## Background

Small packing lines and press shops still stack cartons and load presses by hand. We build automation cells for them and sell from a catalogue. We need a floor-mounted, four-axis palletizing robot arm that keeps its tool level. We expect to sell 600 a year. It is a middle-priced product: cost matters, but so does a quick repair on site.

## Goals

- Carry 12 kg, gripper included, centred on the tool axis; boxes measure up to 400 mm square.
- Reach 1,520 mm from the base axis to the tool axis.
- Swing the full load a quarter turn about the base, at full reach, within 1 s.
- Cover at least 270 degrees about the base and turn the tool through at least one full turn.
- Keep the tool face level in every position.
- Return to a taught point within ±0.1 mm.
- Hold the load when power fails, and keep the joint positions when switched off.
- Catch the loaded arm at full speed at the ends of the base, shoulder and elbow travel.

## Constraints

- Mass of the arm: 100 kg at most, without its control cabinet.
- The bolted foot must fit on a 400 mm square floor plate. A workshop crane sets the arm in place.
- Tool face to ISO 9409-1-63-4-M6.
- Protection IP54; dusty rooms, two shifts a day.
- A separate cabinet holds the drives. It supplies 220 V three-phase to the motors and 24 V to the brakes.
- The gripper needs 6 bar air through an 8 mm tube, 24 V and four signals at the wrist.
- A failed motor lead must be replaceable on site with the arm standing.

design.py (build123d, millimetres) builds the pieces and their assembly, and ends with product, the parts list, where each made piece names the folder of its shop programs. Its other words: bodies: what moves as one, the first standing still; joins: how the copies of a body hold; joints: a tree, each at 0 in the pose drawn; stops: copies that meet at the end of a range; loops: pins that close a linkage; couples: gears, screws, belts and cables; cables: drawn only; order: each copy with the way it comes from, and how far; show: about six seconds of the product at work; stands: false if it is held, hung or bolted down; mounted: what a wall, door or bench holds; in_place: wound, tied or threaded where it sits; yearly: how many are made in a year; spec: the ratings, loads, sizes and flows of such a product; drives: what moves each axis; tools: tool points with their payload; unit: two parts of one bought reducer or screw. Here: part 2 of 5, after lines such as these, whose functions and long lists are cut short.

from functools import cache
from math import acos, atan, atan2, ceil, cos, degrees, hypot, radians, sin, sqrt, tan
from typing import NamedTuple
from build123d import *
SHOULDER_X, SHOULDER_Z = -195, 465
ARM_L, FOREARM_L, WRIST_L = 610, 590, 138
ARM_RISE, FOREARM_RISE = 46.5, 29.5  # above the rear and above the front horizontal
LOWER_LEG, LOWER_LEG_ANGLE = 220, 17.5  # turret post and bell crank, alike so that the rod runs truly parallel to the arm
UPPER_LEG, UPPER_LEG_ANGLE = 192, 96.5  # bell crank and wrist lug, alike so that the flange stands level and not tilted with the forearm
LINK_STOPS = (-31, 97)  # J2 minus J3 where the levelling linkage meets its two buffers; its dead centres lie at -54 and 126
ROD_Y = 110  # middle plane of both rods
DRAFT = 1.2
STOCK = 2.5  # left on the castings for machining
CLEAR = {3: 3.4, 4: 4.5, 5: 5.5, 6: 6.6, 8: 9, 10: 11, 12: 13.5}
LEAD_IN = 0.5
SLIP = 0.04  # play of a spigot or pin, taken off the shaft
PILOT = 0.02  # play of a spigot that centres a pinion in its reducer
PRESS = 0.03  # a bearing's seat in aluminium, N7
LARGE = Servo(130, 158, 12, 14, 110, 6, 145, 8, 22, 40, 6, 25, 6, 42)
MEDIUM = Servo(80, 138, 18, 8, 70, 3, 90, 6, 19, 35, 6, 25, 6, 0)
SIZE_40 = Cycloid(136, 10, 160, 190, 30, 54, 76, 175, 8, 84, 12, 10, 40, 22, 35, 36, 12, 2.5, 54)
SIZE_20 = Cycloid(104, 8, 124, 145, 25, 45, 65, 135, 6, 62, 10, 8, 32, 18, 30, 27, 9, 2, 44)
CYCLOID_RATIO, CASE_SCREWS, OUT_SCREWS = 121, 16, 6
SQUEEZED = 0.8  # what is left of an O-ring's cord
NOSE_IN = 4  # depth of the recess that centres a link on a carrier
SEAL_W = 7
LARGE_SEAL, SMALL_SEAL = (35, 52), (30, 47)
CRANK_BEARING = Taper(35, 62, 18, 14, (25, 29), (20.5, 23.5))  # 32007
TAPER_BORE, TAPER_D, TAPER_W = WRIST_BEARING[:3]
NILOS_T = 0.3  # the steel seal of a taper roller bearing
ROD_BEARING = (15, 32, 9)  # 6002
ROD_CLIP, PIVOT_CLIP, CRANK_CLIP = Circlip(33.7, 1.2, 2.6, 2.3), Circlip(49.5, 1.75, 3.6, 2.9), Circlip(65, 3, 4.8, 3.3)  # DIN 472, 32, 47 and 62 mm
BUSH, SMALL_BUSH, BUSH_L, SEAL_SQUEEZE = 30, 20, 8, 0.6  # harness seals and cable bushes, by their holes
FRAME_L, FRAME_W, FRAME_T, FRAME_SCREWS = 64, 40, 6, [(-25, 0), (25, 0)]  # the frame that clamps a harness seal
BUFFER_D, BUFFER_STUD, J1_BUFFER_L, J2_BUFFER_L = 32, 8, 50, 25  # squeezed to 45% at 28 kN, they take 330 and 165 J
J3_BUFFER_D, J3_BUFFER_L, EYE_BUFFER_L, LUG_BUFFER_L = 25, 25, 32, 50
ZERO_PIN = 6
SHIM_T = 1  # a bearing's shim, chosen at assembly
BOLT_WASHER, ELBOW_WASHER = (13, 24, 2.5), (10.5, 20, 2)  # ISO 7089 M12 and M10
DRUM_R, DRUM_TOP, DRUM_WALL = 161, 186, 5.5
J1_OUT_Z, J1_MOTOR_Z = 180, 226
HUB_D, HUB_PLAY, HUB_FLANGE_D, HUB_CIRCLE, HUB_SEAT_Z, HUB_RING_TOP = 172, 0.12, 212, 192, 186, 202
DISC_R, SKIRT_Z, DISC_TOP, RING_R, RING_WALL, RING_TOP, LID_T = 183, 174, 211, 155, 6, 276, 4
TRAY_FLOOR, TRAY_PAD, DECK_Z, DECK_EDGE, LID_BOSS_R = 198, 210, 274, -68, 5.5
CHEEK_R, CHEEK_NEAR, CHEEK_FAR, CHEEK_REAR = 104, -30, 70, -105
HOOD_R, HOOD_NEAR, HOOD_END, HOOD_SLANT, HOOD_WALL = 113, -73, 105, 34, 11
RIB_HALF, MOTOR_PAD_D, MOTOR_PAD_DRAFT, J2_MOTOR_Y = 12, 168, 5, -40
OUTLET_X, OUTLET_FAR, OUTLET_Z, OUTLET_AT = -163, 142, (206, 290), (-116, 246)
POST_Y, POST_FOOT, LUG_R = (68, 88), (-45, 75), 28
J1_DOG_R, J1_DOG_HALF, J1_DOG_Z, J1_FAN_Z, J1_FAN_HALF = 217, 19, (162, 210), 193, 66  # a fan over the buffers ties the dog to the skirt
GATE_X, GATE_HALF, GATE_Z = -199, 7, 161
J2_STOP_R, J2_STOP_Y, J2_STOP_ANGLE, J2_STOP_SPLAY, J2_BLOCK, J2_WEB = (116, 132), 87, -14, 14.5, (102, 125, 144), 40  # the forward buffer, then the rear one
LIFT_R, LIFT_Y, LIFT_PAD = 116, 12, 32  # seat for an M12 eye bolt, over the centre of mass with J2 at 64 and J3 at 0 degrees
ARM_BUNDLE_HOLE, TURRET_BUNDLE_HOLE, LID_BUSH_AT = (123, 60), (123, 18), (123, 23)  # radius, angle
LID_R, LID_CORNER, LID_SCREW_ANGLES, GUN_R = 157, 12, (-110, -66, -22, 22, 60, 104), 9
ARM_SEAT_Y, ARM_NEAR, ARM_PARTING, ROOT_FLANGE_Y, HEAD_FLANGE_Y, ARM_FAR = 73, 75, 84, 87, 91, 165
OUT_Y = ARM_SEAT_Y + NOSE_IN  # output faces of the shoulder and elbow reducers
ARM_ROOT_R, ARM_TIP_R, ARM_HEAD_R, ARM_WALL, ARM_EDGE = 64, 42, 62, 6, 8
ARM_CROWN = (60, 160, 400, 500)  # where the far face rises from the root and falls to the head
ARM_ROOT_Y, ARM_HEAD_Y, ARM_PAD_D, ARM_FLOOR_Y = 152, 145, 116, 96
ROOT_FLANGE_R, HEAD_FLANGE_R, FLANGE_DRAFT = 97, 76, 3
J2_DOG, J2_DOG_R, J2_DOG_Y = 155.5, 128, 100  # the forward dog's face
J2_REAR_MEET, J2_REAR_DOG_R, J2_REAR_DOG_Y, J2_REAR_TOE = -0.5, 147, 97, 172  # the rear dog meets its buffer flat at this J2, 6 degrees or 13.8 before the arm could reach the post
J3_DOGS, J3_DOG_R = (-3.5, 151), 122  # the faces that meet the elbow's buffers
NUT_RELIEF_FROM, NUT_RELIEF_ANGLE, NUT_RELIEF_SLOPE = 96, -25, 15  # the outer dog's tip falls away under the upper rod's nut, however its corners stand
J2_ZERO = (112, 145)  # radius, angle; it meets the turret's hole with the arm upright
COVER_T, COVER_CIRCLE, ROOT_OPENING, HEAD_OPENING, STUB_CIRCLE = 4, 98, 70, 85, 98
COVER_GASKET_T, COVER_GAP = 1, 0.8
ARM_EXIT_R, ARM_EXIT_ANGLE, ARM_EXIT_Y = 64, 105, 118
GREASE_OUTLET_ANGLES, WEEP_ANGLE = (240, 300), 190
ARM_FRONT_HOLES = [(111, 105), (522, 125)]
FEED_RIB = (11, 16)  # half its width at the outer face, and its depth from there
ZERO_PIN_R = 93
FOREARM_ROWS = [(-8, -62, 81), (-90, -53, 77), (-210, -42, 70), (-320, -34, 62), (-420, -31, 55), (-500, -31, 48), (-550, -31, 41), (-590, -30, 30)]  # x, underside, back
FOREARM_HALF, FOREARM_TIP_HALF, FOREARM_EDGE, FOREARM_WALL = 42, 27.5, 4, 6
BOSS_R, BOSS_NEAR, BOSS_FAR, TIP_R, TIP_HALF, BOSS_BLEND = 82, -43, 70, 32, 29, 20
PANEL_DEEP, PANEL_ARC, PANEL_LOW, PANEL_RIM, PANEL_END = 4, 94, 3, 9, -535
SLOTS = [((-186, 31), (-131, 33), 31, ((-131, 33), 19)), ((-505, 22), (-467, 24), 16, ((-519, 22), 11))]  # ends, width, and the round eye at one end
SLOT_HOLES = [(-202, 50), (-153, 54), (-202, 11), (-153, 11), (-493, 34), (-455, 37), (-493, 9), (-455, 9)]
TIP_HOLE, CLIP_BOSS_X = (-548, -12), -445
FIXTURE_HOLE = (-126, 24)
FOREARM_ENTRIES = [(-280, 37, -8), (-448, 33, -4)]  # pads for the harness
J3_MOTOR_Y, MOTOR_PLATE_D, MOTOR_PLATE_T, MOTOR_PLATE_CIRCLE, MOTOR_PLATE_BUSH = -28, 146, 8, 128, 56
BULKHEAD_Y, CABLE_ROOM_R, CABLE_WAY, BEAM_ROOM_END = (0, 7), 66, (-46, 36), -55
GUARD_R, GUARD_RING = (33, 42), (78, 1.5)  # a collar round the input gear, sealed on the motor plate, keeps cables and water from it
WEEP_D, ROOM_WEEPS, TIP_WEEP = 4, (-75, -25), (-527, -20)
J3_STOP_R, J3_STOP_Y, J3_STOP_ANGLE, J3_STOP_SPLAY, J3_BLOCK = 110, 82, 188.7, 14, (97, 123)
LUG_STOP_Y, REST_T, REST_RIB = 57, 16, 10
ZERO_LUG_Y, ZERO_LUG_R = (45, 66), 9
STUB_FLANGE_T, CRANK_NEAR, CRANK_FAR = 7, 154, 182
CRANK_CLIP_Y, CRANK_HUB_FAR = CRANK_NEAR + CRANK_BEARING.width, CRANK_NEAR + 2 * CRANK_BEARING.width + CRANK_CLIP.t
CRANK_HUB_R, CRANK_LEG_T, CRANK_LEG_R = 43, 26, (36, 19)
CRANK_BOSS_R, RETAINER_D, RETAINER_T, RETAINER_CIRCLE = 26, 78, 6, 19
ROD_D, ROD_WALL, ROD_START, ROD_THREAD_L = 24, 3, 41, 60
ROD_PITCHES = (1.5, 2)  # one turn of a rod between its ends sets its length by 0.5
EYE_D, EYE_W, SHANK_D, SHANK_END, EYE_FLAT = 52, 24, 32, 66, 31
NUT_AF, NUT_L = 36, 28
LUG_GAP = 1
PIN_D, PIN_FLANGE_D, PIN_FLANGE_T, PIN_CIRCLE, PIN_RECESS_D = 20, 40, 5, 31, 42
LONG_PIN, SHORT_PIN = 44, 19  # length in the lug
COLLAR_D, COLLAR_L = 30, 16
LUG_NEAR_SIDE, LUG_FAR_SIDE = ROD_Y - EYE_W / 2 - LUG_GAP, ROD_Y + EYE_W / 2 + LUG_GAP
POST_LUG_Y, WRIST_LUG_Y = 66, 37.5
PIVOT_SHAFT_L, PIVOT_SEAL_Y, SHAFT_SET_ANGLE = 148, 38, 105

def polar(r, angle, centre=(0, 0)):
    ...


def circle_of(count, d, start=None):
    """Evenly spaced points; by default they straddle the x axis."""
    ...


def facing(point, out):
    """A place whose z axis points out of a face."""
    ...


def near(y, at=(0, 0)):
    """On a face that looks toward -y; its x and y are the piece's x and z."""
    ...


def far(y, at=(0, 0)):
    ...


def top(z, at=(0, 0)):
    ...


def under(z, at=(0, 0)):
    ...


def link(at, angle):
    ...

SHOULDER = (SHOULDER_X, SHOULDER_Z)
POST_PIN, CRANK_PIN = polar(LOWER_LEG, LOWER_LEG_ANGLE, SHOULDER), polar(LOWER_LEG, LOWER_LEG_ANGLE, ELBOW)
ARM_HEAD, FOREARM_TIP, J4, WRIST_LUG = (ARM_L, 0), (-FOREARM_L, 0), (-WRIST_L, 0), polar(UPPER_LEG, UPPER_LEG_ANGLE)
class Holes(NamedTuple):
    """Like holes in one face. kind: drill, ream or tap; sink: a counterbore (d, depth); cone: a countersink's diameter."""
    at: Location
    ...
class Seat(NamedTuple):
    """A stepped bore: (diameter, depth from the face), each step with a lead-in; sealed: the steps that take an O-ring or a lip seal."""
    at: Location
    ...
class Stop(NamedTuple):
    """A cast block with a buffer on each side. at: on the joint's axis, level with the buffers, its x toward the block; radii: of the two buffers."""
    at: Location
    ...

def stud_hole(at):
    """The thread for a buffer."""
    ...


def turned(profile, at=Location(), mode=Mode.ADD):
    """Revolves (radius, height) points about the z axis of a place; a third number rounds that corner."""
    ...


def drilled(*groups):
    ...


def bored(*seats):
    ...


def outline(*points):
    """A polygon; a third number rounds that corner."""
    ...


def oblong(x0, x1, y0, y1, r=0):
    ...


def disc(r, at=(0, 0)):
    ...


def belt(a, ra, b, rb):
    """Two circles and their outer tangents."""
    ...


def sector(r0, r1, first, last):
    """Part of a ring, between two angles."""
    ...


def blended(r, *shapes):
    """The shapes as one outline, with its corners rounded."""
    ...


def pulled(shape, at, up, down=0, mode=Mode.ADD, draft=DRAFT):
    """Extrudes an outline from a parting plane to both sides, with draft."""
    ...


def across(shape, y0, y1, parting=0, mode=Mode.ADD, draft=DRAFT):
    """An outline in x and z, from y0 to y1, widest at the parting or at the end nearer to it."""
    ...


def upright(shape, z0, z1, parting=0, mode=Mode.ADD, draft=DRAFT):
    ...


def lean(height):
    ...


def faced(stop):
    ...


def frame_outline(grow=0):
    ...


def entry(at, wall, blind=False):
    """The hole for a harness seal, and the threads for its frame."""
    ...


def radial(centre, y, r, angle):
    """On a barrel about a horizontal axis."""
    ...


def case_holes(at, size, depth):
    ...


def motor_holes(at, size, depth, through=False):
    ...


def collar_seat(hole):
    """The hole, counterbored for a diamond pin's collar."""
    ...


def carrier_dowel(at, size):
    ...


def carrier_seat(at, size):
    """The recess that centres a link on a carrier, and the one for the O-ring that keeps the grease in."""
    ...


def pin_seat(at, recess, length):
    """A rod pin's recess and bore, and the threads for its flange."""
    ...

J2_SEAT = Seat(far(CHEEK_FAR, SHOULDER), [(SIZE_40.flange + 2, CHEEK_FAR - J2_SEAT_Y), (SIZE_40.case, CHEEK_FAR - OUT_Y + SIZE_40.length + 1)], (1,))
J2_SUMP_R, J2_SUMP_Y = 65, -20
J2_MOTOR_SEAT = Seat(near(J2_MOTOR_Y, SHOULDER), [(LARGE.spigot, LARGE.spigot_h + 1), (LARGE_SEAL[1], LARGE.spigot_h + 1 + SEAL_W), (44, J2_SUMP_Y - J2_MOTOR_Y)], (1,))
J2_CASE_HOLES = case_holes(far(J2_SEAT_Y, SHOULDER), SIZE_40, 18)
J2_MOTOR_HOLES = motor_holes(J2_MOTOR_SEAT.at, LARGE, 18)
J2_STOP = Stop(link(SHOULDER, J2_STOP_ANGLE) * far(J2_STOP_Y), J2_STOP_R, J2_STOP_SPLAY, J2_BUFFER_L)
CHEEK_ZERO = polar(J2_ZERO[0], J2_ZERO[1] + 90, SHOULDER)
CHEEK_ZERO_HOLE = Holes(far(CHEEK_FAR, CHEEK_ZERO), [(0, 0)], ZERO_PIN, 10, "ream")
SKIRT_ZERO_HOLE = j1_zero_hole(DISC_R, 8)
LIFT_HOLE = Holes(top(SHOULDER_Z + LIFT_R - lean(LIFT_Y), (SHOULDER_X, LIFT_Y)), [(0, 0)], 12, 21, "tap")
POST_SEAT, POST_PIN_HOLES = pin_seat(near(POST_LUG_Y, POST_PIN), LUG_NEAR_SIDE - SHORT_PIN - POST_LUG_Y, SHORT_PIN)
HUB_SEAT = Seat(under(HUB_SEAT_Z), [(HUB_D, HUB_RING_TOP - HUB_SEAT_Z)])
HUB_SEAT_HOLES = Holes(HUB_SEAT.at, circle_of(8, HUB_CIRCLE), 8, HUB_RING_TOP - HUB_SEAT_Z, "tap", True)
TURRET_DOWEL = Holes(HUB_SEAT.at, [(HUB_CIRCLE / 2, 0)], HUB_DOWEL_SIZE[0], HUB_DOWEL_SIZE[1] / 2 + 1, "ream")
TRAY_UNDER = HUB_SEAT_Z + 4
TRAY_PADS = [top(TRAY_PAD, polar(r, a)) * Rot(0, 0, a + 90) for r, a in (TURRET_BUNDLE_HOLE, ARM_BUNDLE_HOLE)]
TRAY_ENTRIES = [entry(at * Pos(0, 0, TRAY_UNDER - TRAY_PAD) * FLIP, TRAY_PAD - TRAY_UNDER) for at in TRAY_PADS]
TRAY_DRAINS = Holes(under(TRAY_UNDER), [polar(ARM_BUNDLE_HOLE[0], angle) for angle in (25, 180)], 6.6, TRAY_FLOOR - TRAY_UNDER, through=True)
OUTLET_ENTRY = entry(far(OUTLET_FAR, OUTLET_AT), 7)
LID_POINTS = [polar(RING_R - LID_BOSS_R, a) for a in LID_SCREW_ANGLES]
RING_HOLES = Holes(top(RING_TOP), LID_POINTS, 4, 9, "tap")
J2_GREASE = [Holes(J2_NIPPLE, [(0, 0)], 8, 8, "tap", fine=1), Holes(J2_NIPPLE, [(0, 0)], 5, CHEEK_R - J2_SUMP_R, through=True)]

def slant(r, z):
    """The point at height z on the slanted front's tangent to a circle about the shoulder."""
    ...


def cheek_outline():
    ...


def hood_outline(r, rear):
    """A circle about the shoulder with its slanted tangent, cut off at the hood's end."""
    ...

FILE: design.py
def turret_body(stock=0):
    with BuildPart() as body:
        across(hood_outline(HOOD_R, 40), HOOD_NEAR, CHEEK_FAR)
        across(outline(*[polar(r, HOOD_END + 1, SHOULDER) for r in (90, 130)], (60, SHOULDER_Z + 130), (60, 0), slant(90, 0), polar(90, 180 + HOOD_SLANT, SHOULDER)), HOOD_NEAR - 1, CHEEK_FAR + 1, mode=Mode.SUBTRACT, draft=0)
        turned([(0, 0), (HOOD_R - HOOD_WALL + lean(CHEEK_NEAR - HOOD_NEAR), 0), (HOOD_R - HOOD_WALL, HOOD_NEAR - CHEEK_NEAR), (0, HOOD_NEAR - CHEEK_NEAR)], near(HOOD_NEAR, SHOULDER), Mode.SUBTRACT)
        across(outline(polar(HOOD_R - HOOD_WALL + lean(CHEEK_NEAR - HOOD_NEAR), 180 + HOOD_SLANT, SHOULDER), slant(HOOD_R - HOOD_WALL + lean(CHEEK_NEAR - HOOD_NEAR), 100), (60, 100), SHOULDER), HOOD_NEAR, CHEEK_NEAR, HOOD_NEAR, Mode.SUBTRACT)
        across(cheek_outline(), CHEEK_NEAR, CHEEK_FAR)
        turned([(0, SKIRT_Z), (DISC_R, SKIRT_Z), (DISC_R, DISC_TOP - 2, 4), (RING_R, DISC_TOP + 1, 4), (RING_R, DECK_Z), (0, DECK_Z)])
        turned([(RING_R - 2 * LID_BOSS_R, DECK_Z), (RING_R, DECK_Z), (RING_R, RING_TOP), (RING_R - 2 * LID_BOSS_R, RING_TOP)])
        across(outline(polar(HOOD_R - 1, 180 + HOOD_SLANT, SHOULDER), (3 - DISC_R, DISC_TOP - 5), slant(HOOD_R - 6, DISC_TOP - 5), polar(HOOD_R - 6, 180 + HOOD_SLANT, SHOULDER)), -RIB_HALF, RIB_HALF, draft=3)
        across(disc(MOTOR_PAD_D / 2, SHOULDER), J2_MOTOR_Y - stock, CHEEK_NEAR, draft=MOTOR_PAD_DRAFT)
        across(oblong(OUTLET_X, DECK_EDGE, *OUTLET_Z, 5), 0, OUTLET_FAR)
        low, high = J1_DOG_Z
        across(outline((-J1_DOG_R, low, 3), (4 - DISC_R, low, 10), (-DRUM_R - 4, SKIRT_Z + 1), (6 - DISC_R, high - 1), (-J1_DOG_R, high - 4, 6)), -J1_DOG_HALF, J1_DOG_HALF)  # meets the base's buffers; its heel runs in under the skirt
        across(oblong(GATE_X - GATE_HALF, GATE_X + GATE_HALF, GATE_Z - 1, low + 2), 1 - J1_DOG_HALF, J1_DOG_HALF - 1)  # what is left of the gate
        if not stock:
            split(bisect_by=Plane(top(GATE_Z)))
        with BuildPart(mode=Mode.PRIVATE) as fan:
            across(outline((1 - J1_DOG_R, J1_FAN_Z - 1.5, 2), (-RING_R, J1_FAN_Z - 1.5), (-RING_R, high + 1), (1 - J1_DOG_R, high - 4.5, 6)), -J1_FAN_HALF, J1_FAN_HALF)
            upright(outline((-J1_DOG_R, J1_DOG_HALF - 2), (-J1_DOG_R, 2 - J1_DOG_HALF), (16 - DISC_R, -J1_FAN_HALF), (16 - DISC_R, J1_FAN_HALF)), SKIRT_Z, high + 2, mode=Mode.INTERSECT, draft=0)
        add(fan.part)
        root = blended(4, disc(DISC_R - 0.1), oblong(6 - J1_DOG_R, 0, 0.1 - J1_DOG_HALF, J1_DOG_HALF - 0.1))
        upright(root & oblong(-DISC_R - 6, 6 - DISC_R, -2 * J1_DOG_HALF, 2 * J1_DOG_HALF), SKIRT_Z, J1_FAN_Z, draft=0)  # rounds the dog's root
        (inner, forward, rear), half, axis = J2_BLOCK, J2_STOP.half, J2_STOP.at * Pos(0, 0, -J2_STOP_Y)
        with BuildPart(mode=Mode.PRIVATE) as web:  # webs of the shoulder's stop, cut back so that the J1 motor lifts past them
            pulled(outline(polar(CHEEK_R - 4, -J2_WEB), (rear + 1.5, -half(rear) - 2, 6), (rear + 1.5, 2, 8), (forward + 1.5, half(forward) + 2, 6), polar(CHEEK_R - 4, J2_WEB)), axis, CHEEK_FAR)
            across(oblong(DECK_EDGE + 1, 0, DECK_Z, 2 * SHOULDER_Z), 0, POST_Y[0] - 2, mode=Mode.SUBTRACT, draft=0)
        add(web.part)
        block = outline((inner, -half(inner), 2), (rear, -half(rear), 2), (rear, 0, 8), (forward, half(forward), 2), (inner, half(inner), 2))
        pulled(block, axis * Pos(0, 0, CHEEK_FAR), J2_STOP_Y + BUFFER_D / 2 - CHEEK_FAR)  # its block
        across(oblong(SHOULDER_X - LIFT_PAD / 2, SHOULDER_X + LIFT_PAD / 2, SHOULDER_Z + CHEEK_R - 10, SHOULDER_Z + LIFT_R, 3), LIFT_Y - LIFT_PAD / 2, LIFT_Y + LIFT_PAD / 2)
        post = outline((POST_FOOT[0], DECK_Z - 4), (POST_FOOT[1], DECK_Z - 4), polar(LUG_R - 4, 0, POST_PIN), polar(LUG_R - 4, 180, POST_PIN))
        across(post, *POST_Y)
        across(disc(LUG_R, POST_PIN), POST_LUG_Y, LUG_NEAR_SIDE + stock)
    return body.part


def turret_room(stock=0):
    """The cored inside: under the skirt, the cable tray, the column and the outlet."""
    inner, seat, wall, roof = RING_R - RING_WALL, HUB_SEAT_Z - stock, 7, DECK_Z - 8
    with BuildPart() as room:
        turned([(0, SKIRT_Z), (DISC_R - wall, SKIRT_Z), (DISC_R - wall, DISC_TOP - wall - 1, 4), (RING_R + 5, DISC_TOP - wall, 4), (RING_R, TRAY_UNDER, 4), (HUB_FLANGE_D / 2 + 2, TRAY_UNDER), (HUB_FLANGE_D / 2, seat),
                (HUB_D / 2 - STOCK, seat), (HUB_D / 2 - STOCK, HUB_RING_TOP), (HUB_FLANGE_D / 2, HUB_RING_TOP), (HUB_FLANGE_D / 2 + 4, TRAY_FLOOR), (inner, TRAY_FLOOR, 3), (inner, roof - 8), (RING_R - 2 * LID_BOSS_R, roof - 2),
                (RING_R - 2 * LID_BOSS_R, DECK_Z), (0, DECK_Z)])  # the wall widens to a rim for the lid's screws
        upright(oblong(-RING_R, DECK_EDGE + 1, -RING_R, RING_R), roof, DECK_Z, mode=Mode.SUBTRACT, draft=0)  # deck
        column = outline(slant(CHEEK_R, SHOULDER_Z - 75), slant(CHEEK_R, DISC_TOP + 20), (CHEEK_REAR - wall - 1, DISC_TOP + 20), (CHEEK_REAR - wall - 1, SHOULDER_Z - 45), SHOULDER)
        across(column - disc(CHEEK_R - 1, SHOULDER), CHEEK_NEAR + wall, CHEEK_FAR - wall, draft=0)
        across(oblong(OUTLET_X + wall + 2, DECK_EDGE - wall - 2, OUTLET_Z[0] + wall + 2, OUTLET_Z[1] - wall - 2, 5), CHEEK_FAR, OUTLET_FAR - wall, draft=0)
        across(oblong(CHEEK_REAR, DECK_EDGE - wall - 2, roof - 10, OUTLET_Z[1] - wall - 2, 5), wall, POST_Y[0] - wall, draft=0)  # hollows the outlet's root over the deck
        upright(sector(DRUM_R + 2, DISC_R, 180 - 22, 180 + 22), SKIRT_Z, DISC_TOP, mode=Mode.SUBTRACT, draft=0)  # backs the dog
        across(disc(ZERO_PIN + 2, CHEEK_ZERO), CHEEK_FAR - CHEEK_ZERO_HOLE.drill_depth - wall, CHEEK_FAR, mode=Mode.SUBTRACT, draft=0)  # keeps the zeroing hole blind
        for at in TRAY_PADS:
            pulled(frame_outline(1), at, 0, TRAY_PAD - TRAY_FLOOR + 1, mode=Mode.SUBTRACT, draft=0)
        for x0, x1, y in ((CHEEK_REAR - wall, RING_R, POST_Y[0]), (-RING_R, CHEEK_REAR, CHEEK_FAR - wall)):  # beam under the post; it steps into the column's side, and so stays even
            across(oblong(x0, x1, J1_MOTOR_Z + 6, DECK_Z), y, y + POST_Y[1] - POST_Y[0], mode=Mode.SUBTRACT, draft=0)
        for y in (CHEEK_NEAR, CHEEK_FAR - wall):  # the column's sides go down to the floor
            across(oblong(-RING_R, CHEEK_REAR, TRAY_FLOOR, DECK_Z), y, y + wall, mode=Mode.SUBTRACT, draft=0)
    return room.part


def shoulder_pocket(stock=0):
    """The cast pocket for the shoulder reducer, with its grease sump."""
    (wide, first), (narrow, second) = J2_SEAT.steps
    with BuildPart() as pocket:
        turned([(0, 0), (wide / 2 - STOCK, 0), (wide / 2 - STOCK - lean(first), stock - first), (narrow / 2 - STOCK, stock - first), (narrow / 2 - STOCK - lean(second - first), stock - second),
                (J2_SUMP_R + 1, stock - second), (J2_SUMP_R, J2_SUMP_Y - CHEEK_FAR, 5), (0, J2_SUMP_Y - CHEEK_FAR)], J2_SEAT.at)
    return pocket.part


def make_turret():
    with BuildPart() as turret:
        add(turret_body())
        add([turret_room(), shoulder_pocket()], mode=Mode.SUBTRACT)
        bored(J2_SEAT, J2_MOTOR_SEAT, POST_SEAT, HUB_SEAT)
        faced(J2_STOP)
        drilled(J2_CASE_HOLES, J2_MOTOR_HOLES, *J2_STOP.holes(), POST_PIN_HOLES, HUB_SEAT_HOLES, TURRET_DOWEL, *TRAY_ENTRIES[0], *TRAY_ENTRIES[1], TRAY_DRAINS, *OUTLET_ENTRY, RING_HOLES, *J2_GREASE,
                CHEEK_ZERO_HOLE, SKIRT_ZERO_HOLE, LIFT_HOLE)
    return turret.part


# The hub is a piece of its own because no spindle reaches the motor's seat between cheek and post
HUB_BOTTOM = J1_OUT_Z - NOSE_IN
HUB_NOSE_SEAT = carrier_seat(under(HUB_BOTTOM), SIZE_40)
J1_CLOCK = Rot(0, 0, 180 / OUT_SCREWS)  # the grease passage runs between two bolts
HUB_MOTOR_SEAT = Seat(top(J1_MOTOR_Z), [*J2_MOTOR_SEAT.steps[:2], (44, J1_MOTOR_Z - J1_OUT_Z)], (1,))
HUB_MOTOR_HOLES = motor_holes(top(J1_MOTOR_Z), LARGE, 18)
HUB_CARRIER_HOLES = Holes(J1_CLOCK * top(J1_MOTOR_Z - LARGE.spigot_h - 1), circle_of(OUT_SCREWS, SIZE_40.out_circle), CLEAR[12], J1_MOTOR_Z - LARGE.spigot_h - 1 - J1_OUT_Z, through=True, sink=(BOLT_WASHER[1] + 1, 15))
HUB_FLANGE_HOLES = Holes(under(HUB_BOTTOM), HUB_SEAT_HOLES.points, CLEAR[8], HUB_SEAT_Z - HUB_BOTTOM, through=True)
HUB_TURRET_DOWEL = Holes(HUB_FLANGE_HOLES.at, TURRET_DOWEL.points, TURRET_DOWEL.d, HUB_FLANGE_HOLES.depth, "ream", True)
HUB_DOWEL = collar_seat(carrier_dowel(J1_CLOCK * under(J1_OUT_Z), SIZE_40))
J1_NIPPLE_AT, J1_PASSAGE_DEEP = (0, -LARGE.frame / 2 - 11), 19
J1_NIPPLE, J1_PASSAGE = top(J1_MOTOR_Z, J1_NIPPLE_AT), near((HUB_PLAY - HUB_D) / 2, (0, J1_MOTOR_Z - J1_PASSAGE_DEEP))
J1_GREASE = [Holes(J1_NIPPLE, [(0, 0)], 8, 8, "tap", fine=1), Holes(J1_NIPPLE, [(0, 0)], 4, J1_PASSAGE_DEEP - 1),
             Holes(J1_PASSAGE, [(0, 0)], 6, 8.5, "tap"), Holes(J1_PASSAGE, [(0, 0)], 5, HUB_D / 2 - 21, through=True)]
HUB_OUTSIDE = [(HUB_FLANGE_D / 2 - 1, HUB_BOTTOM), (HUB_FLANGE_D / 2, HUB_BOTTOM + 1), (HUB_FLANGE_D / 2, HUB_SEAT_Z), ((HUB_D - HUB_PLAY) / 2, HUB_SEAT_Z), ((HUB_D - HUB_PLAY) / 2, J1_MOTOR_Z - 1), ((HUB_D - HUB_PLAY) / 2 - 1, J1_MOTOR_Z)]


def make_turret_hub():
    with BuildPart() as hub:
        turned([(0, HUB_BOTTOM), *HUB_OUTSIDE, (0, J1_MOTOR_Z)])
        bored(HUB_NOSE_SEAT, HUB_MOTOR_SEAT)
        drilled(HUB_MOTOR_HOLES, HUB_CARRIER_HOLES, HUB_FLANGE_HOLES, HUB_DOWEL, HUB_TURRET_DOWEL, *J1_GREASE)
    return hub.part


LID_HOLES = Holes(top(LID_T), LID_POINTS, CLEAR[4], LID_T, through=True)
LID_BUSH = polar(*LID_BUSH_AT)


def make_turret_lid():
    half = LARGE.frame / 2 + 1
    with BuildPart() as lid:
        with BuildSketch():
            Circle(LID_R)
            add(outline((CHEEK_REAR + 8, -LID_R), (CHEEK_REAR + 8, -half), (half - LID_CORNER, -half), (half, LID_CORNER - half), (half, half - 8), (POST_FOOT[1] + 2, half, 3), (POST_FOOT[1] + 2, POST_Y[1] + 2, 3),
                        (DECK_EDGE + 2, POST_Y[1] + 2), (DECK_EDGE + 2, LID_R), (-2 * LID_R, LID_R), (-2 * LID_R, -LID_R)), mode=Mode.SUBTRACT)  # it slides in past the motor and the post
            add(belt(J1_NIPPLE_AT, GUN_R, (0, 0), GUN_R), mode=Mode.SUBTRACT)  # for the grease gun
            with Locations(LID_BUSH):
                Circle(BUSH / 2, mode=Mode.SUBTRACT)
        extrude(amount=LID_T)
        drilled(LID_HOLES)
    return lid.part


# ================================================================ upper arm
def arm_half(x):
    return ARM_ROOT_R + (ARM_TIP_R - ARM_ROOT_R) * x / ARM_L


ROOT_SEAT = carrier_seat(near(ARM_SEAT_Y), SIZE_40)
HEAD_SEAT = carrier_seat(near(ARM_SEAT_Y, ARM_HEAD), SIZE_20)
STUB_SEAT = Seat(far(ARM_HEAD_Y, ARM_HEAD), [(HEAD_OPENING, 16)])
ROOT_BOLTS = Holes(far(ARM_ROOT_Y), circle_of(OUT_SCREWS, SIZE_40.out_circle), CLEAR[12], ARM_ROOT_Y - OUT_Y, through=True, sink=(BOLT_WASHER[1] + 1, ARM_ROOT_Y - ARM_FLOOR_Y + 1))
HEAD_BOLTS = Holes(far(ARM_FLOOR_Y, ARM_HEAD), circle_of(OUT_SCREWS, SIZE_20.out_circle), CLEAR[10], ARM_FLOOR_Y - OUT_Y, through=True, sink=(ELBOW_WASHER[1] + 1, 3))
ARM_DOWELS = [collar_seat(carrier_dowel(near(OUT_Y), SIZE_40)), collar_seat(carrier_dowel(near(OUT_Y, ARM_HEAD), SIZE_20))]
# Spent grease leaves each carrier's bore through the arm's flange, to a plug on its rim
GREASE_OUTLETS = [(at, r, angle, size.bore / 2 - 3) for (at, r, size), angle in zip((((0, 0), ROOT_FLANGE_R, SIZE_40), (ARM_HEAD, HEAD_FLANGE_R, SIZE_20)), GREASE_OUTLET_ANGLES)]
OUTLET_MOUTHS = [Holes(near(OUT_Y, at), [polar(mouth, angle)], 8, ARM_PARTING + 4 - OUT_Y) for at, _, angle, mouth in GREASE_OUTLETS]
OUTLET_WAYS = [Holes(radial(at, ARM_PARTING, r, angle), [(0, 0)], 6, r - mouth - 2) for at, r, angle, mouth in GREASE_OUTLETS]
OUTLET_THREADS = [Holes(way.at, [(0, 0)], 10, 11, "tap", fine=1) for way in OUTLET_WAYS]
ARM_EARTH_HOLE = Holes(far(ARM_FLOOR_Y + 4), [(0, 0)], 5, 11, "tap", sink=(20, 1))
ARM_WEEP_HOLE = Holes(radial((0, 0), ARM_FLOOR_Y + 3, ARM_ROOT_R, WEEP_ANGLE), [(0, 0)], 3, ARM_WALL + 2, through=True)
DOG_ZERO_HOLE = Holes(near(ARM_NEAR), [polar(*J2_ZERO)], ZERO_PIN, J2_DOG_Y - ARM_NEAR, "ream", True)
COVER_HOLES = Holes(far(ARM_ROOT_Y), circle_of(6, COVER_CIRCLE, 0), 4, 8, "tap")
STUB_HOLES = Holes(STUB_SEAT.at, circle_of(6, STUB_CIRCLE), 6, 11, "tap")
ARM_ZERO_HOLE = Holes(near(ARM_NEAR), [(ARM_L - ZERO_PIN_R, 0)], ZERO_PIN, 7, "ream")
ARM_CLIP_HOLES = [Holes(top(arm_half(x) - lean(y - ARM_PARTING), (x, y)), [(0, 0)], 8, 8, "tap") for x, y in ARM_FRONT_HOLES]
ARM_EXIT = entry(link(ARM_HEAD, ARM_EXIT_ANGLE - 90) * Pos(0, ARM_PARTING, ARM_EXIT_R) * Rot(-DRAFT, 0, 0) * Pos(0, ARM_EXIT_Y - ARM_PARTING, 0), 26, True)


def crown(inset):
    """The arm seen from its front: all that lies within the far face."""
    a, b, c, d = ARM_CROWN
    root, head = ARM_ROOT_Y - 2 - inset, ARM_HEAD_Y - 2 - inset
    return outline((-150, 0), (ARM_L + 150, 0), (ARM_L + 150, head), (d, head, 150), (c, ARM_FAR - inset, 250), (b, ARM_FAR - inset, 250), (a, root, 150), (-150, root))


def elbow_dogs():
    """The corners of the two dogs on the head's flange, about the elbow."""
    return [[polar(HEAD_FLANGE_R - 12, face), polar(J3_DOG_R, face), polar(J3_DOG_R, face + 7 * back), polar(HEAD_FLANGE_R - 12, face + 30 * back)][::back] for face, back in zip(J3_DOGS, (-1, 1))]


def head_flange():
    return blended(3, disc(HEAD_FLANGE_R), *[outline(*dog) for dog in elbow_dogs()])


def arm_body(stock=0):
    with BuildPart() as body:
        across(blended(40, belt((0, 0), ARM_ROOT_R, ARM_HEAD, ARM_TIP_R), disc(ARM_HEAD_R, ARM_HEAD)), ARM_NEAR, ARM_FAR + 1, ARM_PARTING)
        upright(crown(0), -100, 100, mode=Mode.INTERSECT, draft=0)
        flanks = [f for f in body.faces() if abs(f.normal_at().Y) < 0.1]
        fillet([e for e in body.edges() if abs(e.center().Y - ARM_PARTING) > 5 and abs(e.tangent_at(0.5).Y) < 0.5 and any(e in f.edges() for f in flanks)], ARM_EDGE)
        across(disc(ROOT_FLANGE_R), ARM_SEAT_Y - stock, ROOT_FLANGE_Y, ARM_PARTING, draft=FLANGE_DRAFT)
        across(Pos(*ARM_HEAD) * head_flange(), ARM_SEAT_Y - stock, HEAD_FLANGE_Y, ARM_PARTING, draft=FLANGE_DRAFT)
        brink = (NUT_RELIEF_FROM, HEAD_FLANGE_Y)
        relief = outline(brink, polar(NUT_AF, -NUT_RELIEF_SLOPE, brink), polar(NUT_AF, NUT_RELIEF_SLOPE, brink))
        pulled(relief, link(ARM_HEAD, NUT_RELIEF_ANGLE), HEAD_FLANGE_R, mode=Mode.SUBTRACT, draft=0)  # room for the upper rod's nut
        forward = outline(polar(ARM_ROOT_R - 8, J2_DOG - 30), polar(ROOT_FLANGE_R - 6, J2_DOG - 30), (*polar(J2_DOG_R, J2_DOG - 11), 8), (*polar(J2_DOG_R, J2_DOG), 3), polar(ARM_ROOT_R - 8, J2_DOG))
        across(forward, ARM_NEAR + 0.5, J2_DOG_Y, ARM_PARTING)  # the dogs that meet the turret's buffers
        way = J2_STOP_ANGLE + J2_STOP_SPLAY - ARM_RISE - J2_REAR_MEET
        face = J2_BUFFER_L / 2
        rear = outline((ARM_ROOT_R - 12, 0), (ROOT_FLANGE_R - 4, 0), (ROOT_FLANGE_R + 12, face, 12), (J2_REAR_DOG_R, face, 3), (J2_REAR_DOG_R, 2 * face, 8),
                       polar(3 - arm_half(J2_REAR_TOE), 90 - way, polar(J2_REAR_TOE, -way)), (ARM_ROOT_R - 12, 2 * face))
        across(Rot(0, 0, way) * rear, ARM_NEAR + 0.5, J2_REAR_DOG_Y, ARM_PARTING)
        for (at, r, angle, _), pad in zip(GREASE_OUTLETS, (ARM_ROOT_Y, ARM_HEAD_Y)):
            across(disc(ARM_PAD_D / 2 + 0.5, at), pad - 12, pad + stock, ARM_PARTING, draft=2)
            across(Pos(*at) * Rot(0, 0, angle) * oblong(ARM_ROOT_R - 10, r - 1, -9, 9, 3), ARM_PARTING, ARM_PARTING + 9, draft=3)  # over the grease outlet
        across(Pos(*ARM_HEAD) * Rot(0, 0, ARM_EXIT_ANGLE - 90) * oblong(-FRAME_L / 2 - 2, FRAME_L / 2 + 2, ARM_EXIT_R - 22, ARM_EXIT_R, 3), ARM_PARTING, ARM_EXIT_Y + FRAME_W / 2 + 1)  # pad for the harness
    return body.part


def arm_room():
    """The cored inside, with its openings under the cover and the stub."""
    inset = ARM_WALL + 1
    with BuildPart() as room:
        across(belt((0, 0), ARM_ROOT_R - inset, ARM_HEAD, ARM_TIP_R - inset), ARM_NEAR + ARM_WALL, ARM_FAR, draft=0)
        upright(crown(ARM_WALL), -100, 100, mode=Mode.INTERSECT, draft=0)
        fillet([e for e in room.edges() if abs(e.tangent_at(0.5).Y) < 0.5 and abs(e.tangent_at(0.5).Z) < 0.5 or e.geom_type == GeomType.CIRCLE and abs(e.tangent_at(0.5).Y) < 0.01], 4)
        across(disc(ARM_HEAD_R - inset - 2, ARM_HEAD), ARM_FLOOR_Y, ARM_HEAD_Y - 16, draft=0)
        for at, r, pad in (((0, 0), SIZE_40.nose / 2 + 6, ARM_ROOT_Y), (ARM_HEAD, SIZE_20.nose / 2 + 8, ARM_HEAD_Y)):
            turned([(0, 0), (r + 12, 0), (r, ARM_FLOOR_Y - ARM_NEAR), (0, ARM_FLOOR_Y - ARM_NEAR)], far(ARM_NEAR, at), Mode.SUBTRACT)  # floor for the carrier's bolts
            turned([(0, 0), (ARM_PAD_D / 2 + 6, 0), (ARM_PAD_D / 2, -16), (0, -16)], far(pad, at), Mode.SUBTRACT)  # rim for the screws
        for holes in (ARM_ZERO_HOLE, *ARM_CLIP_HOLES):  # bosses, so that these holes stay blind
            turned([(0, 0), (12, 0), (7, -holes.drill_depth - 5), (0, -holes.drill_depth - 5)], holes.places()[0], Mode.SUBTRACT)
        for x, y in ARM_FRONT_HOLES:  # ribs lead the melt to these bosses, from a riser on the near face
            wall, crest = arm_half(x), arm_half(x) - FEED_RIB[1]
            across(outline((x - FEED_RIB[0], wall), (x - FEED_RIB[0] / 2, crest, 3), (x + FEED_RIB[0] / 2, crest, 3), (x + FEED_RIB[0], wall)), ARM_NEAR, y, mode=Mode.SUBTRACT, draft=0)
        across(oblong(ARM_L - ZERO_PIN_R, ARM_L, -FEED_RIB[0], FEED_RIB[0], 3), ARM_NEAR, ARM_NEAR + 2 * ARM_WALL, mode=Mode.SUBTRACT, draft=10)  # and from the head's floor
        across(outline((ARM_ROOT_R, -ARM_ROOT_R), (J2_REAR_TOE, -ARM_ROOT_R), (J2_REAR_TOE - 25, -35, 20), (ARM_ROOT_R, -15)), ARM_NEAR, J2_REAR_DOG_Y - 2, mode=Mode.SUBTRACT, draft=0)  # backs the rear dog
        turned([(0, 0), (7, 0), (9, -5), (0, -5)], ARM_EARTH_HOLE.at, Mode.SUBTRACT)  # boss for the earth lug
        across(disc(ROOT_OPENING / 2), ARM_FLOOR_Y + 10, ARM_ROOT_Y + STOCK, draft=0)
        across(disc(HEAD_OPENING / 2 - STOCK, ARM_HEAD), ARM_FLOOR_Y + 10, ARM_HEAD_Y + STOCK, draft=0)
    return room.part


def make_upper_arm():
    with BuildPart() as arm:
        add(arm_body())
        add(arm_room(), mode=Mode.SUBTRACT)
        bored(ROOT_SEAT, HEAD_SEAT, STUB_SEAT)
        drilled(ROOT_BOLTS, HEAD_BOLTS, *ARM_DOWELS, *OUTLET_MOUTHS, *OUTLET_WAYS, *OUTLET_THREADS, COVER_HOLES, STUB_HOLES, ARM_ZERO_HOLE, DOG_ZERO_HOLE, *ARM_CLIP_HOLES, *ARM_EXIT, ARM_EARTH_HOLE, ARM_WEEP_HOLE)
    return arm.part


COVER_SCREW_HOLES = Holes(top(COVER_T), COVER_HOLES.points, CLEAR[4], COVER_T, through=True)
COVER_ENTRY = entry(top(COVER_T), COVER_T)


def make_shoulder_cover():
    with BuildPart() as cover:
        with BuildSketch():
            Circle(ARM_PAD_D / 2)
        extrude(amount=COVER_T)
        drilled(COVER_SCREW_HOLES, *COVER_ENTRY)
    return cover.part


def make_cover_gasket():
    with BuildPart() as gasket:
        with BuildSketch():
            Circle(ARM_PAD_D / 2)
            Circle(ROOT_OPENING / 2, mode=Mode.SUBTRACT)
            with Locations(*COVER_HOLES.points):
                Circle(CLEAR[4] / 2, mode=Mode.SUBTRACT)
        extrude(amount=COVER_GASKET_T)
    return gasket.part


# ================================================================ forearm
def forearm_half(x):
    return FOREARM_HALF + (FOREARM_HALF - FOREARM_TIP_HALF) * x / FOREARM_L


def forearm_back(x):
    (x0, _, z0), (x1, _, z1) = next((a, b) for a, b in zip(FOREARM_ROWS, FOREARM_ROWS[1:]) if b[0] <= x)
    return z0 + (z1 - z0) * (x - x0) / (x1 - x0)


J3_SEAT_Y, PLATE_SEAT_Y = OUT_Y - SIZE_20.seat, J3_MOTOR_Y + MOTOR_PLATE_T
J3_SEAT = Seat(far(BOSS_FAR), [(SIZE_20.flange + 2, BOSS_FAR - J3_SEAT_Y), (SIZE_20.case, BOSS_FAR - BULKHEAD_Y[1]), (SMALL_SEAL[1], BOSS_FAR - BULKHEAD_Y[1] + SEAL_W), (36, BOSS_FAR - BULKHEAD_Y[0] + 4)], (1, 2))
PLATE_SEAT = Seat(near(BOSS_NEAR), [(MOTOR_PLATE_D, PLATE_SEAT_Y - BOSS_NEAR)])

TIP_SEAT = Seat(far(TIP_HALF, FOREARM_TIP), [(TAPER_BORE, 2 * TIP_HALF)])
J3_CASE_HOLES = case_holes(far(J3_SEAT_Y), SIZE_20, 12)
PLATE_SEAT_HOLES = Holes(near(PLATE_SEAT_Y), circle_of(4, MOTOR_PLATE_CIRCLE), 5, 10, "tap")
GUARD_RING_SEAT = Holes(near(PLATE_SEAT_Y), [(0, 0)], GUARD_RING[0], SQUEEZED * GUARD_RING[1])
ROOM_WEEP_HOLES = [Holes(radial((0, 0), PLATE_SEAT_Y / 2, BOSS_R, angle), [(0, 0)], WEEP_D, BOSS_R - CABLE_ROOM_R + 1, through=True) for angle in ROOM_WEEPS]
TIP_WEEP_HOLE = Holes(far(forearm_half(TIP_WEEP[0]), TIP_WEEP), [(0, 0)], WEEP_D, PANEL_DEEP + FOREARM_WALL + 1, through=True)
J3_STOP = Stop(link((0, 0), J3_STOP_ANGLE) * far(J3_STOP_Y), (J3_STOP_R, J3_STOP_R), J3_STOP_SPLAY, J3_BUFFER_L, J3_BUFFER_D)


def rest(pivot, limit, r, length, y):
    """The seat of a buffer that a round lug of the upper parallelogram meets squarely. Its x runs with the push, its z to the far side."""
    leg = UPPER_LEG_ANGLE + FOREARM_RISE - limit
    push = leg + (90 if leg > 90 else -90)
    return link(polar(r + length, push, polar(UPPER_LEG, leg, pivot)), push) * far(y)


EYE_REST, LUG_REST = rest((0, 0), LINK_STOPS[0], EYE_D / 2, EYE_BUFFER_L, ROD_Y), rest(FOREARM_TIP, LINK_STOPS[1], LUG_R + 1, LUG_BUFFER_L, LUG_STOP_Y)
REST_HOLES = [stud_hole(at * Rot(0, DRAFT, 0) * facing((0, 0, 0), (-1, 0, 0))) for at in (EYE_REST, LUG_REST)]  # square to the face as cast
FOREARM_ZERO_HOLE = Holes(far(ZERO_LUG_Y[1], (0, -ZERO_PIN_R)), [(0, 0)], ZERO_PIN, ZERO_LUG_Y[1] - ZERO_LUG_Y[0], "ream", True)
FOREARM_ENTRY, FOREARM_EXIT = [entry(far(y, (x, z)), 13) for x, y, z in FOREARM_ENTRIES]
FOREARM_SIDE_HOLES = [Holes(near(PANEL_DEEP - forearm_half(x), (x, z)), [(0, 0)], 4, FOREARM_WALL + 1, "tap", True) for x, z in SLOT_HOLES]
FOREARM_TIP_HOLE = Holes(near(-forearm_half(TIP_HOLE[0]), TIP_HOLE), [(0, 0)], 6, 8, "tap")
# It is screwed down for milling by the tip hole's tap drill, which goes right through, and by a hole behind the large slot
FOREARM_FIXTURE_HOLES = [Holes(far(forearm_half(at[0]), at), [(0, 0)], 5, depth, through=True) for at, depth in ((TIP_HOLE, 2 * forearm_half(TIP_HOLE[0])), (FIXTURE_HOLE, PANEL_DEEP + FOREARM_WALL + 1))]
CLIP_BOSS_Z = round(forearm_back(CLIP_BOSS_X)) + 12
FOREARM_CLIP_HOLE = Holes(top(CLIP_BOSS_Z, (CLIP_BOSS_X, 0)), [(0, 0)], 6, 10, "tap")
SHAFT_SET_HOLE = Holes(radial(FOREARM_TIP, 0, TIP_R, SHAFT_SET_ANGLE), [(0, 0)], 8, TIP_R - TAPER_BORE / 2 + 1, "tap", True)
J3_NIPPLE = radial((0, 0), BULKHEAD_Y[1] + 3, BOSS_R - 0.2, 0)
J3_GREASE = [Holes(J3_NIPPLE, [(0, 0)], 8, 7, "tap", fine=1), Holes(J3_NIPPLE, [(0, 0)], 4, BOSS_R - SIZE_20.case / 2, through=True)]


def forearm_loft(rows, side=0, wall=0):
    sections = []
    for x, low, high in rows:
        half, ridge = forearm_half(x) - side, lean(forearm_half(x)) * 1.3
        low, high = low + wall, high - wall
        section = outline((0, low), (half, low + ridge, FOREARM_EDGE), (half, high - ridge, FOREARM_EDGE), (0, high), (-half, high - ridge, FOREARM_EDGE), (-half, low + ridge, FOREARM_EDGE))
        sections.append(facing((x, 0, 0), (1, 0, 0)) * section.face())
    loft(sections)


def forearm_body(stock=0):
    with BuildPart() as body:
        forearm_loft(FOREARM_ROWS)
        rim = [(x, forearm_back(x) - PANEL_RIM) for x in (-50, -320, -500, PANEL_END)]
        panel = blended(6, outline(*rim, (PANEL_END, PANEL_LOW), (-50, PANEL_LOW)) - disc(PANEL_ARC))
        taper = degrees(atan((FOREARM_HALF - FOREARM_TIP_HALF) / FOREARM_L))
        with BuildPart(mode=Mode.PRIVATE) as recess:
            pulled(panel, near(-FOREARM_HALF - 0.5) * Rot(0, -taper, 0), 0, PANEL_DEEP + 0.5, draft=15)
        add([recess.part, recess.part.mirror(Plane.XZ)], mode=Mode.SUBTRACT)
        across(disc(BOSS_R), BOSS_NEAR, BOSS_FAR + stock)
        (x0, low0, _), (x1, low1, _) = FOREARM_ROWS[:2]
        blend = blended(BOSS_BLEND, disc(BOSS_R - 0.1), outline((x1 - 30, low1 + 3.4), (x0, low0 + 0.1), (x0, 0), (x1 - 30, 0))) & oblong(x1, -BOSS_R / 4, -BOSS_R, -BOSS_R / 2)
        across(blend, FOREARM_EDGE - forearm_half(x1), forearm_half(x1) - FOREARM_EDGE, draft=2)  # the underside runs out into the boss
        across(disc(TIP_R, FOREARM_TIP), -TIP_HALF - stock, TIP_HALF + stock)
        (inner, outer), half, axis, wall = J3_BLOCK, J3_STOP.half, J3_STOP.at * Pos(0, 0, -J3_STOP_Y), forearm_half(-J3_STOP_R) - PANEL_DEEP - 2
        pulled(outline((BOSS_R - 6, -half(inner) - 8), (outer + 2, -half(outer) - 2, 5), (outer + 2, half(outer) + 2, 5), (BOSS_R - 6, half(inner) + 8)), axis * Pos(0, 0, wall), BOSS_FAR - 2 - wall)  # web of the elbow's stop
        pulled(outline((inner, -half(inner), 2), (outer, -half(outer), 2), (outer, half(outer), 2), (inner, half(inner), 2)), axis * Pos(0, 0, BOSS_FAR - 2), J3_STOP_Y + J3_BUFFER_D / 2 - BOSS_FAR + 2)  # its block
        for at, before, behind in ((EYE_REST, 46, 60), (LUG_REST, 0, 58)):  # the rests of the linkage's buffers, ribbed out to the beam's edges
            foot, head = forearm_half(at.position.X) - PANEL_DEEP - 2 - at.position.Y, BUFFER_D / 2
            pulled(oblong(lean(foot), REST_T - lean(foot), lean(foot) - head, head - lean(foot), 3), at * Pos(0, 0, foot), head - foot)
            rib = [(behind, foot), (behind, foot + 8), (REST_T - 2, head - 2), (REST_T / 2, head - 2)] + ([(REST_T / 2, -2 * head - 2), (-before, foot + 8), (-before, foot)] if before else [(REST_T / 2, foot)])
            with BuildPart(mode=Mode.PRIVATE) as web:
                pulled(oblong(-2 * behind, 2 * behind, lean(foot) - REST_RIB / 2, REST_RIB / 2 - lean(foot)), at * Pos(0, 0, foot), head - foot)
                pulled(outline(*rib), at * near(0), REST_T, REST_T, Mode.INTERSECT, 0)
            add(web.part)
        for x, y, z in FOREARM_ENTRIES:
            across(Pos(x, z) * frame_outline(3), y - 9, y, draft=10)
        across(belt((0, 8 - BOSS_R), ZERO_LUG_R + 2, (0, -ZERO_PIN_R), ZERO_LUG_R), *ZERO_LUG_Y)
        turned([(0, -16), (10, -16), (8, 0, 2), (0, 0)], FOREARM_CLIP_HOLE.at)
    return body.part


def slot_outlines(grow=0):
    return [belt(a, width / 2 + grow, b, width / 2 + grow) + disc(r + grow, eye) for a, b, width, (eye, r) in SLOTS]


def forearm_room(stock=0):
    """The cored inside: the beam, the cable room behind the motor plate and the two slots."""
    side = PANEL_DEEP + FOREARM_WALL
    with BuildPart() as room:
        forearm_loft([*FOREARM_ROWS[:6], (PANEL_END, FOREARM_ROWS[5][1], forearm_back(PANEL_END))], side, FOREARM_WALL)
        boss = blended(6, disc(BOSS_R), oblong(BEAM_ROOM_END, -BEAM_ROOM_END, -BOSS_R - 10, BOSS_R + 10))
        across(boss, -FOREARM_HALF, FOREARM_HALF, -FOREARM_HALF, Mode.SUBTRACT, 0)  # the beam is hollow right up to the boss, whose wall is then even
        way = blended(3, (disc(CABLE_ROOM_R) + oblong(FOREARM_ROWS[1][0] - 5, 0, *CABLE_WAY)) - [disc(8, p) for p in PLATE_SEAT_HOLES.points])
        across(way, PLATE_SEAT_Y, BULKHEAD_Y[0], draft=0)
        across(way & disc(CABLE_ROOM_R + 1), PLATE_SEAT_Y - STOCK, PLATE_SEAT_Y, draft=0)
        (inner, outer), seal = GUARD_R, BULKHEAD_Y[0] - 4
        turned([(0, 0), (outer, 0), (outer, stock - PLATE_SEAT_Y), (inner, stock - PLATE_SEAT_Y), (inner, -seal, 2), (0, -seal)], near(BULKHEAD_Y[0]), Mode.SUBTRACT)  # the gear's guard and the boss for its seal
        across(disc(MOTOR_PLATE_D / 2 - STOCK), BOSS_NEAR, PLATE_SEAT_Y - stock, draft=0)
        for slot in slot_outlines():
            across(slot, -FOREARM_HALF, -10, draft=0)
    return room.part


def elbow_pocket(stock=0):
    """The cast pocket for the elbow reducer."""
    (wide, first), (narrow, second) = J3_SEAT.steps[:2]
    with BuildPart() as pocket:
        turned([(0, stock), (wide / 2 - STOCK, stock), (wide / 2 - STOCK - lean(first), stock - first), (narrow / 2 - STOCK, stock - first), (narrow / 2 - STOCK - lean(second - first), stock - second), (0, stock - second)], J3_SEAT.at)
    return pocket.part


def make_forearm():
    with BuildPart() as forearm:
        add(forearm_body())
        add([forearm_room(), elbow_pocket()], mode=Mode.SUBTRACT)
        bored(J3_SEAT, PLATE_SEAT, TIP_SEAT)
        faced(J3_STOP)
        drilled(J3_CASE_HOLES, PLATE_SEAT_HOLES, GUARD_RING_SEAT, *J3_STOP.holes(), *REST_HOLES, FOREARM_ZERO_HOLE, *FOREARM_ENTRY, *FOREARM_EXIT, *FOREARM_SIDE_HOLES, FOREARM_TIP_HOLE, *FOREARM_FIXTURE_HOLES, FOREARM_CLIP_HOLE, SHAFT_SET_HOLE, *J3_GREASE,
                *ROOM_WEEP_HOLES, TIP_WEEP_HOLE)
    return forearm.part


PLATE_RIM_H = PLATE_SEAT_Y - BOSS_NEAR
MOTOR_PLATE_SEAT = Seat(top(PLATE_RIM_H), [(MOTOR_PLATE_D - 6, PLATE_RIM_H - MOTOR_PLATE_T), (MEDIUM.spigot, PLATE_RIM_H)])
MOTOR_PLATE_HOLES = Holes(top(MOTOR_PLATE_T), PLATE_SEAT_HOLES.points, CLEAR[5], MOTOR_PLATE_T, through=True)
J3_MOTOR_HOLES = motor_holes(top(MOTOR_PLATE_T), MEDIUM, MOTOR_PLATE_T, True)
MOTOR_PLATE_BUSH_HOLE = Holes(top(MOTOR_PLATE_T), [(MOTOR_PLATE_BUSH, 0)], SMALL_BUSH, MOTOR_PLATE_T, through=True)


def chamfered(d, z0, z1, c=LEAD_IN):
    """The outside of a plain round, as (radius, height) points."""
    return [(d / 2 - c, z0), (d / 2, z0 + c), (d / 2, z1 - c), (d / 2 - c, z1)]


def solid_of(outside):
    return [(0, outside[0][1]), *outside, (0, outside[-1][1])]


MOTOR_PLATE_OUTSIDE = chamfered(MOTOR_PLATE_D - PILOT, 0, PLATE_RIM_H)


def make_elbow_motor_plate():
    with BuildPart() as plate:
        turned(solid_of(MOTOR_PLATE_OUTSIDE))
        bored(MOTOR_PLATE_SEAT)
        drilled(MOTOR_PLATE_HOLES, J3_MOTOR_HOLES, MOTOR_PLATE_BUSH_HOLE)
    return plate.part


# ================================================================ crank: the whole of it lies behind the elbow
STUB_SHOULDER, STUB_END = CRANK_NEAR - NILOS_T - ARM_HEAD_Y, CRANK_HUB_FAR + NILOS_T - SHIM_T - ARM_HEAD_Y
CONE_SEAT_R = CRANK_BEARING.ribs[1] - 1
STUB_OUTSIDE = [*chamfered(HEAD_OPENING - SLIP, -4, 0)[:2], ((HEAD_OPENING - SLIP) / 2, 0), (ARM_PAD_D / 2, 0), (ARM_PAD_D / 2, STUB_FLANGE_T - LEAD_IN), (ARM_PAD_D / 2 - LEAD_IN, STUB_FLANGE_T),
                (CONE_SEAT_R, STUB_FLANGE_T), (CONE_SEAT_R, STUB_SHOULDER), (CRANK_BEARING.bore / 2, STUB_SHOULDER), *chamfered(CRANK_BEARING.bore, 0, STUB_END)[2:]]
STUB_FLANGE_HOLES = Holes(top(STUB_FLANGE_T), STUB_HOLES.points, CLEAR[6], STUB_FLANGE_T, through=True, cone=13.4)
STUB_END_HOLES = Holes(top(STUB_END), circle_of(4, RETAINER_CIRCLE), 5, 11, "tap")


def make_crank_stub():
    with BuildPart() as stub:
        turned(solid_of(STUB_OUTSIDE))
        drilled(STUB_FLANGE_HOLES, STUB_END_HOLES)
    return stub.part


RETAINER_OUTSIDE = [(CONE_SEAT_R, 0), (CONE_SEAT_R, 1), (RETAINER_D / 2, 1), (RETAINER_D / 2, RETAINER_T - 2), (RETAINER_D / 2 - 2, RETAINER_T)]
RETAINER_HOLES = Holes(top(RETAINER_T), STUB_END_HOLES.points, CLEAR[5], RETAINER_T, through=True, cone=11.2)


def make_crank_retainer():
    with BuildPart() as retainer:
        turned(solid_of(RETAINER_OUTSIDE))
        drilled(RETAINER_HOLES)
    return retainer.part


CRANK_PARTING = (CRANK_NEAR + CRANK_FAR) / 2
CRANK_LEGS = [(LOWER_LEG, LOWER_LEG_ANGLE), (UPPER_LEG, UPPER_LEG_ANGLE)]
CRANK_SEAT_D = CRANK_BEARING.outside - PRESS  # two taper roller bearings, back to back, carry the rods' overhang
CRANK_SEATS = [Seat(far(CRANK_HUB_FAR), [(CRANK_SEAT_D, CRANK_HUB_FAR - CRANK_NEAR)]), Seat(near(CRANK_NEAR), [(CRANK_SEAT_D, 1)])]  # one bore, with a lead-in at each end
CRANK_PIN_SEATS, CRANK_PIN_HOLES = zip(*[pin_seat(far(CRANK_FAR, polar(*leg)), CRANK_FAR - LUG_FAR_SIDE - LONG_PIN, LONG_PIN) for leg in CRANK_LEGS])
CRANK_FIXTURE_HOLES = Holes(near(CRANK_PARTING - CRANK_LEG_T / 2), [polar(0.6 * length, angle) for length, angle in CRANK_LEGS], CLEAR[6], CRANK_LEG_T, through=True)  # it is screwed down by them for milling


def crank_body(stock=0):
    face, back = CRANK_PARTING - CRANK_LEG_T / 2, CRANK_PARTING + CRANK_LEG_T / 2
    with BuildPart() as body:
        across(blended(30, *[belt((0, 0), CRANK_LEG_R[0] - k, polar(*leg), CRANK_LEG_R[1]) for k, leg in enumerate(CRANK_LEGS)]), face, back, CRANK_PARTING, draft=3)
        across(disc(CRANK_HUB_R), CRANK_NEAR - stock, CRANK_HUB_FAR + stock, CRANK_PARTING)
        for length, angle in CRANK_LEGS:
            across(disc(CRANK_BOSS_R, polar(length, angle)), LUG_FAR_SIDE - stock, CRANK_FAR + stock, CRANK_PARTING)
    return body.part


def make_bell_crank():
    with BuildPart() as crank:
        add(crank_body())
        bored(*CRANK_SEATS, *CRANK_PIN_SEATS)
        across(disc(CRANK_CLIP.groove / 2), CRANK_CLIP_Y, CRANK_CLIP_Y + CRANK_CLIP.t + 0.1, mode=Mode.SUBTRACT, draft=0)  # both cups stop on one circlip
        drilled(*CRANK_PIN_HOLES, CRANK_FIXTURE_HOLES)
    return crank.part


# ================================================================ rods
PIN_SHOULDER = LUG_GAP + (EYE_W - 2 * ROD_BEARING[2]) / 2  # from the lug to the first bearing
PIN_FLANGE_HOLES = Holes(top(PIN_FLANGE_T), circle_of(3, PIN_CIRCLE, 180), CLEAR[4], PIN_FLANGE_T, through=True)


def pin_outside(length):
    shoulder = -length - PIN_SHOULDER
    end = shoulder - 2 * ROD_BEARING[2] + 0.5  # short of the bearings, so that the collar clamps them
    return [*chamfered(ROD_BEARING[0], end, 0)[:2], (ROD_BEARING[0] / 2, shoulder), *chamfered(PIN_D - SLIP / 2, shoulder, 0)[:2], ((PIN_D - SLIP / 2) / 2, 0), (PIN_FLANGE_D / 2, 0), *chamfered(PIN_FLANGE_D, 0, PIN_FLANGE_T)[2:]]


def pin_end_hole(length):
    return Holes(under(pin_outside(length)[0][1]), [(0, 0)], 8, 15, "tap")


def rod_pin(length):
    with BuildPart() as pin:
        turned(solid_of(pin_outside(length)))
        drilled(PIN_FLANGE_HOLES, pin_end_hole(length))
    return pin.part


def make_rod_pin():
    return rod_pin(LONG_PIN)


def make_short_rod_pin():
    return rod_pin(SHORT_PIN)


COLLAR_OUTSIDE = [(PIN_D / 2, 0), (PIN_D / 2, PIN_SHOULDER), (COLLAR_D / 2, PIN_SHOULDER), *chamfered(COLLAR_D, 0, COLLAR_L, 1)[2:]]
COLLAR_HOLE = Holes(top(COLLAR_L), [(0, 0)], CLEAR[8], COLLAR_L, through=True, sink=(16, 9))


def make_pin_collar():
    with BuildPart() as collar:
        turned(solid_of(COLLAR_OUTSIDE))
        drilled(COLLAR_HOLE)
    return collar.part


EYE_NECK = sqrt(EYE_D**2 - SHANK_D**2) / 2
EYE_SEAT = Seat(far(EYE_W / 2), [(ROD_BEARING[1], EYE_W / 2 + ROD_BEARING[2]), (ROD_BEARING[1] - 4, EYE_W)])


def eye_thread(pitch):
    return Holes(top(SHANK_END), [(0, 0)], ROD_D, SHANK_END - ROD_START + 3, "tap", fine=pitch)


def rod_end(pitch):
    with BuildPart() as end:
        Sphere(EYE_D / 2)
        turned([(0, 0), (SHANK_D / 2, 0), *chamfered(SHANK_D, 0, SHANK_END, 1)[2:], (0, SHANK_END)])
        with Locations(*[(0, side * (EYE_W + EYE_D) / 2, EYE_FLAT - EYE_D) for side in (1, -1)]):
            Box(2 * EYE_D, EYE_D, 2 * EYE_D, mode=Mode.SUBTRACT)
        bored(EYE_SEAT)
        across(disc(ROD_CLIP.groove / 2), ROD_BEARING[2], ROD_BEARING[2] + ROD_CLIP.t + 0.1, mode=Mode.SUBTRACT, draft=0)
        drilled(eye_thread(pitch))
    return end.part


def make_rod_end():
    return rod_end(ROD_PITCHES[0])


def make_coarse_rod_end():
    return rod_end(ROD_PITCHES[1])


NUT_SET_HOLES = Holes(near(-NUT_AF / 2), [(0, NUT_L / 2 + side * 6) for side in (1, -1)], 5, (NUT_AF - ROD_D) / 2 + 1, "tap", True)
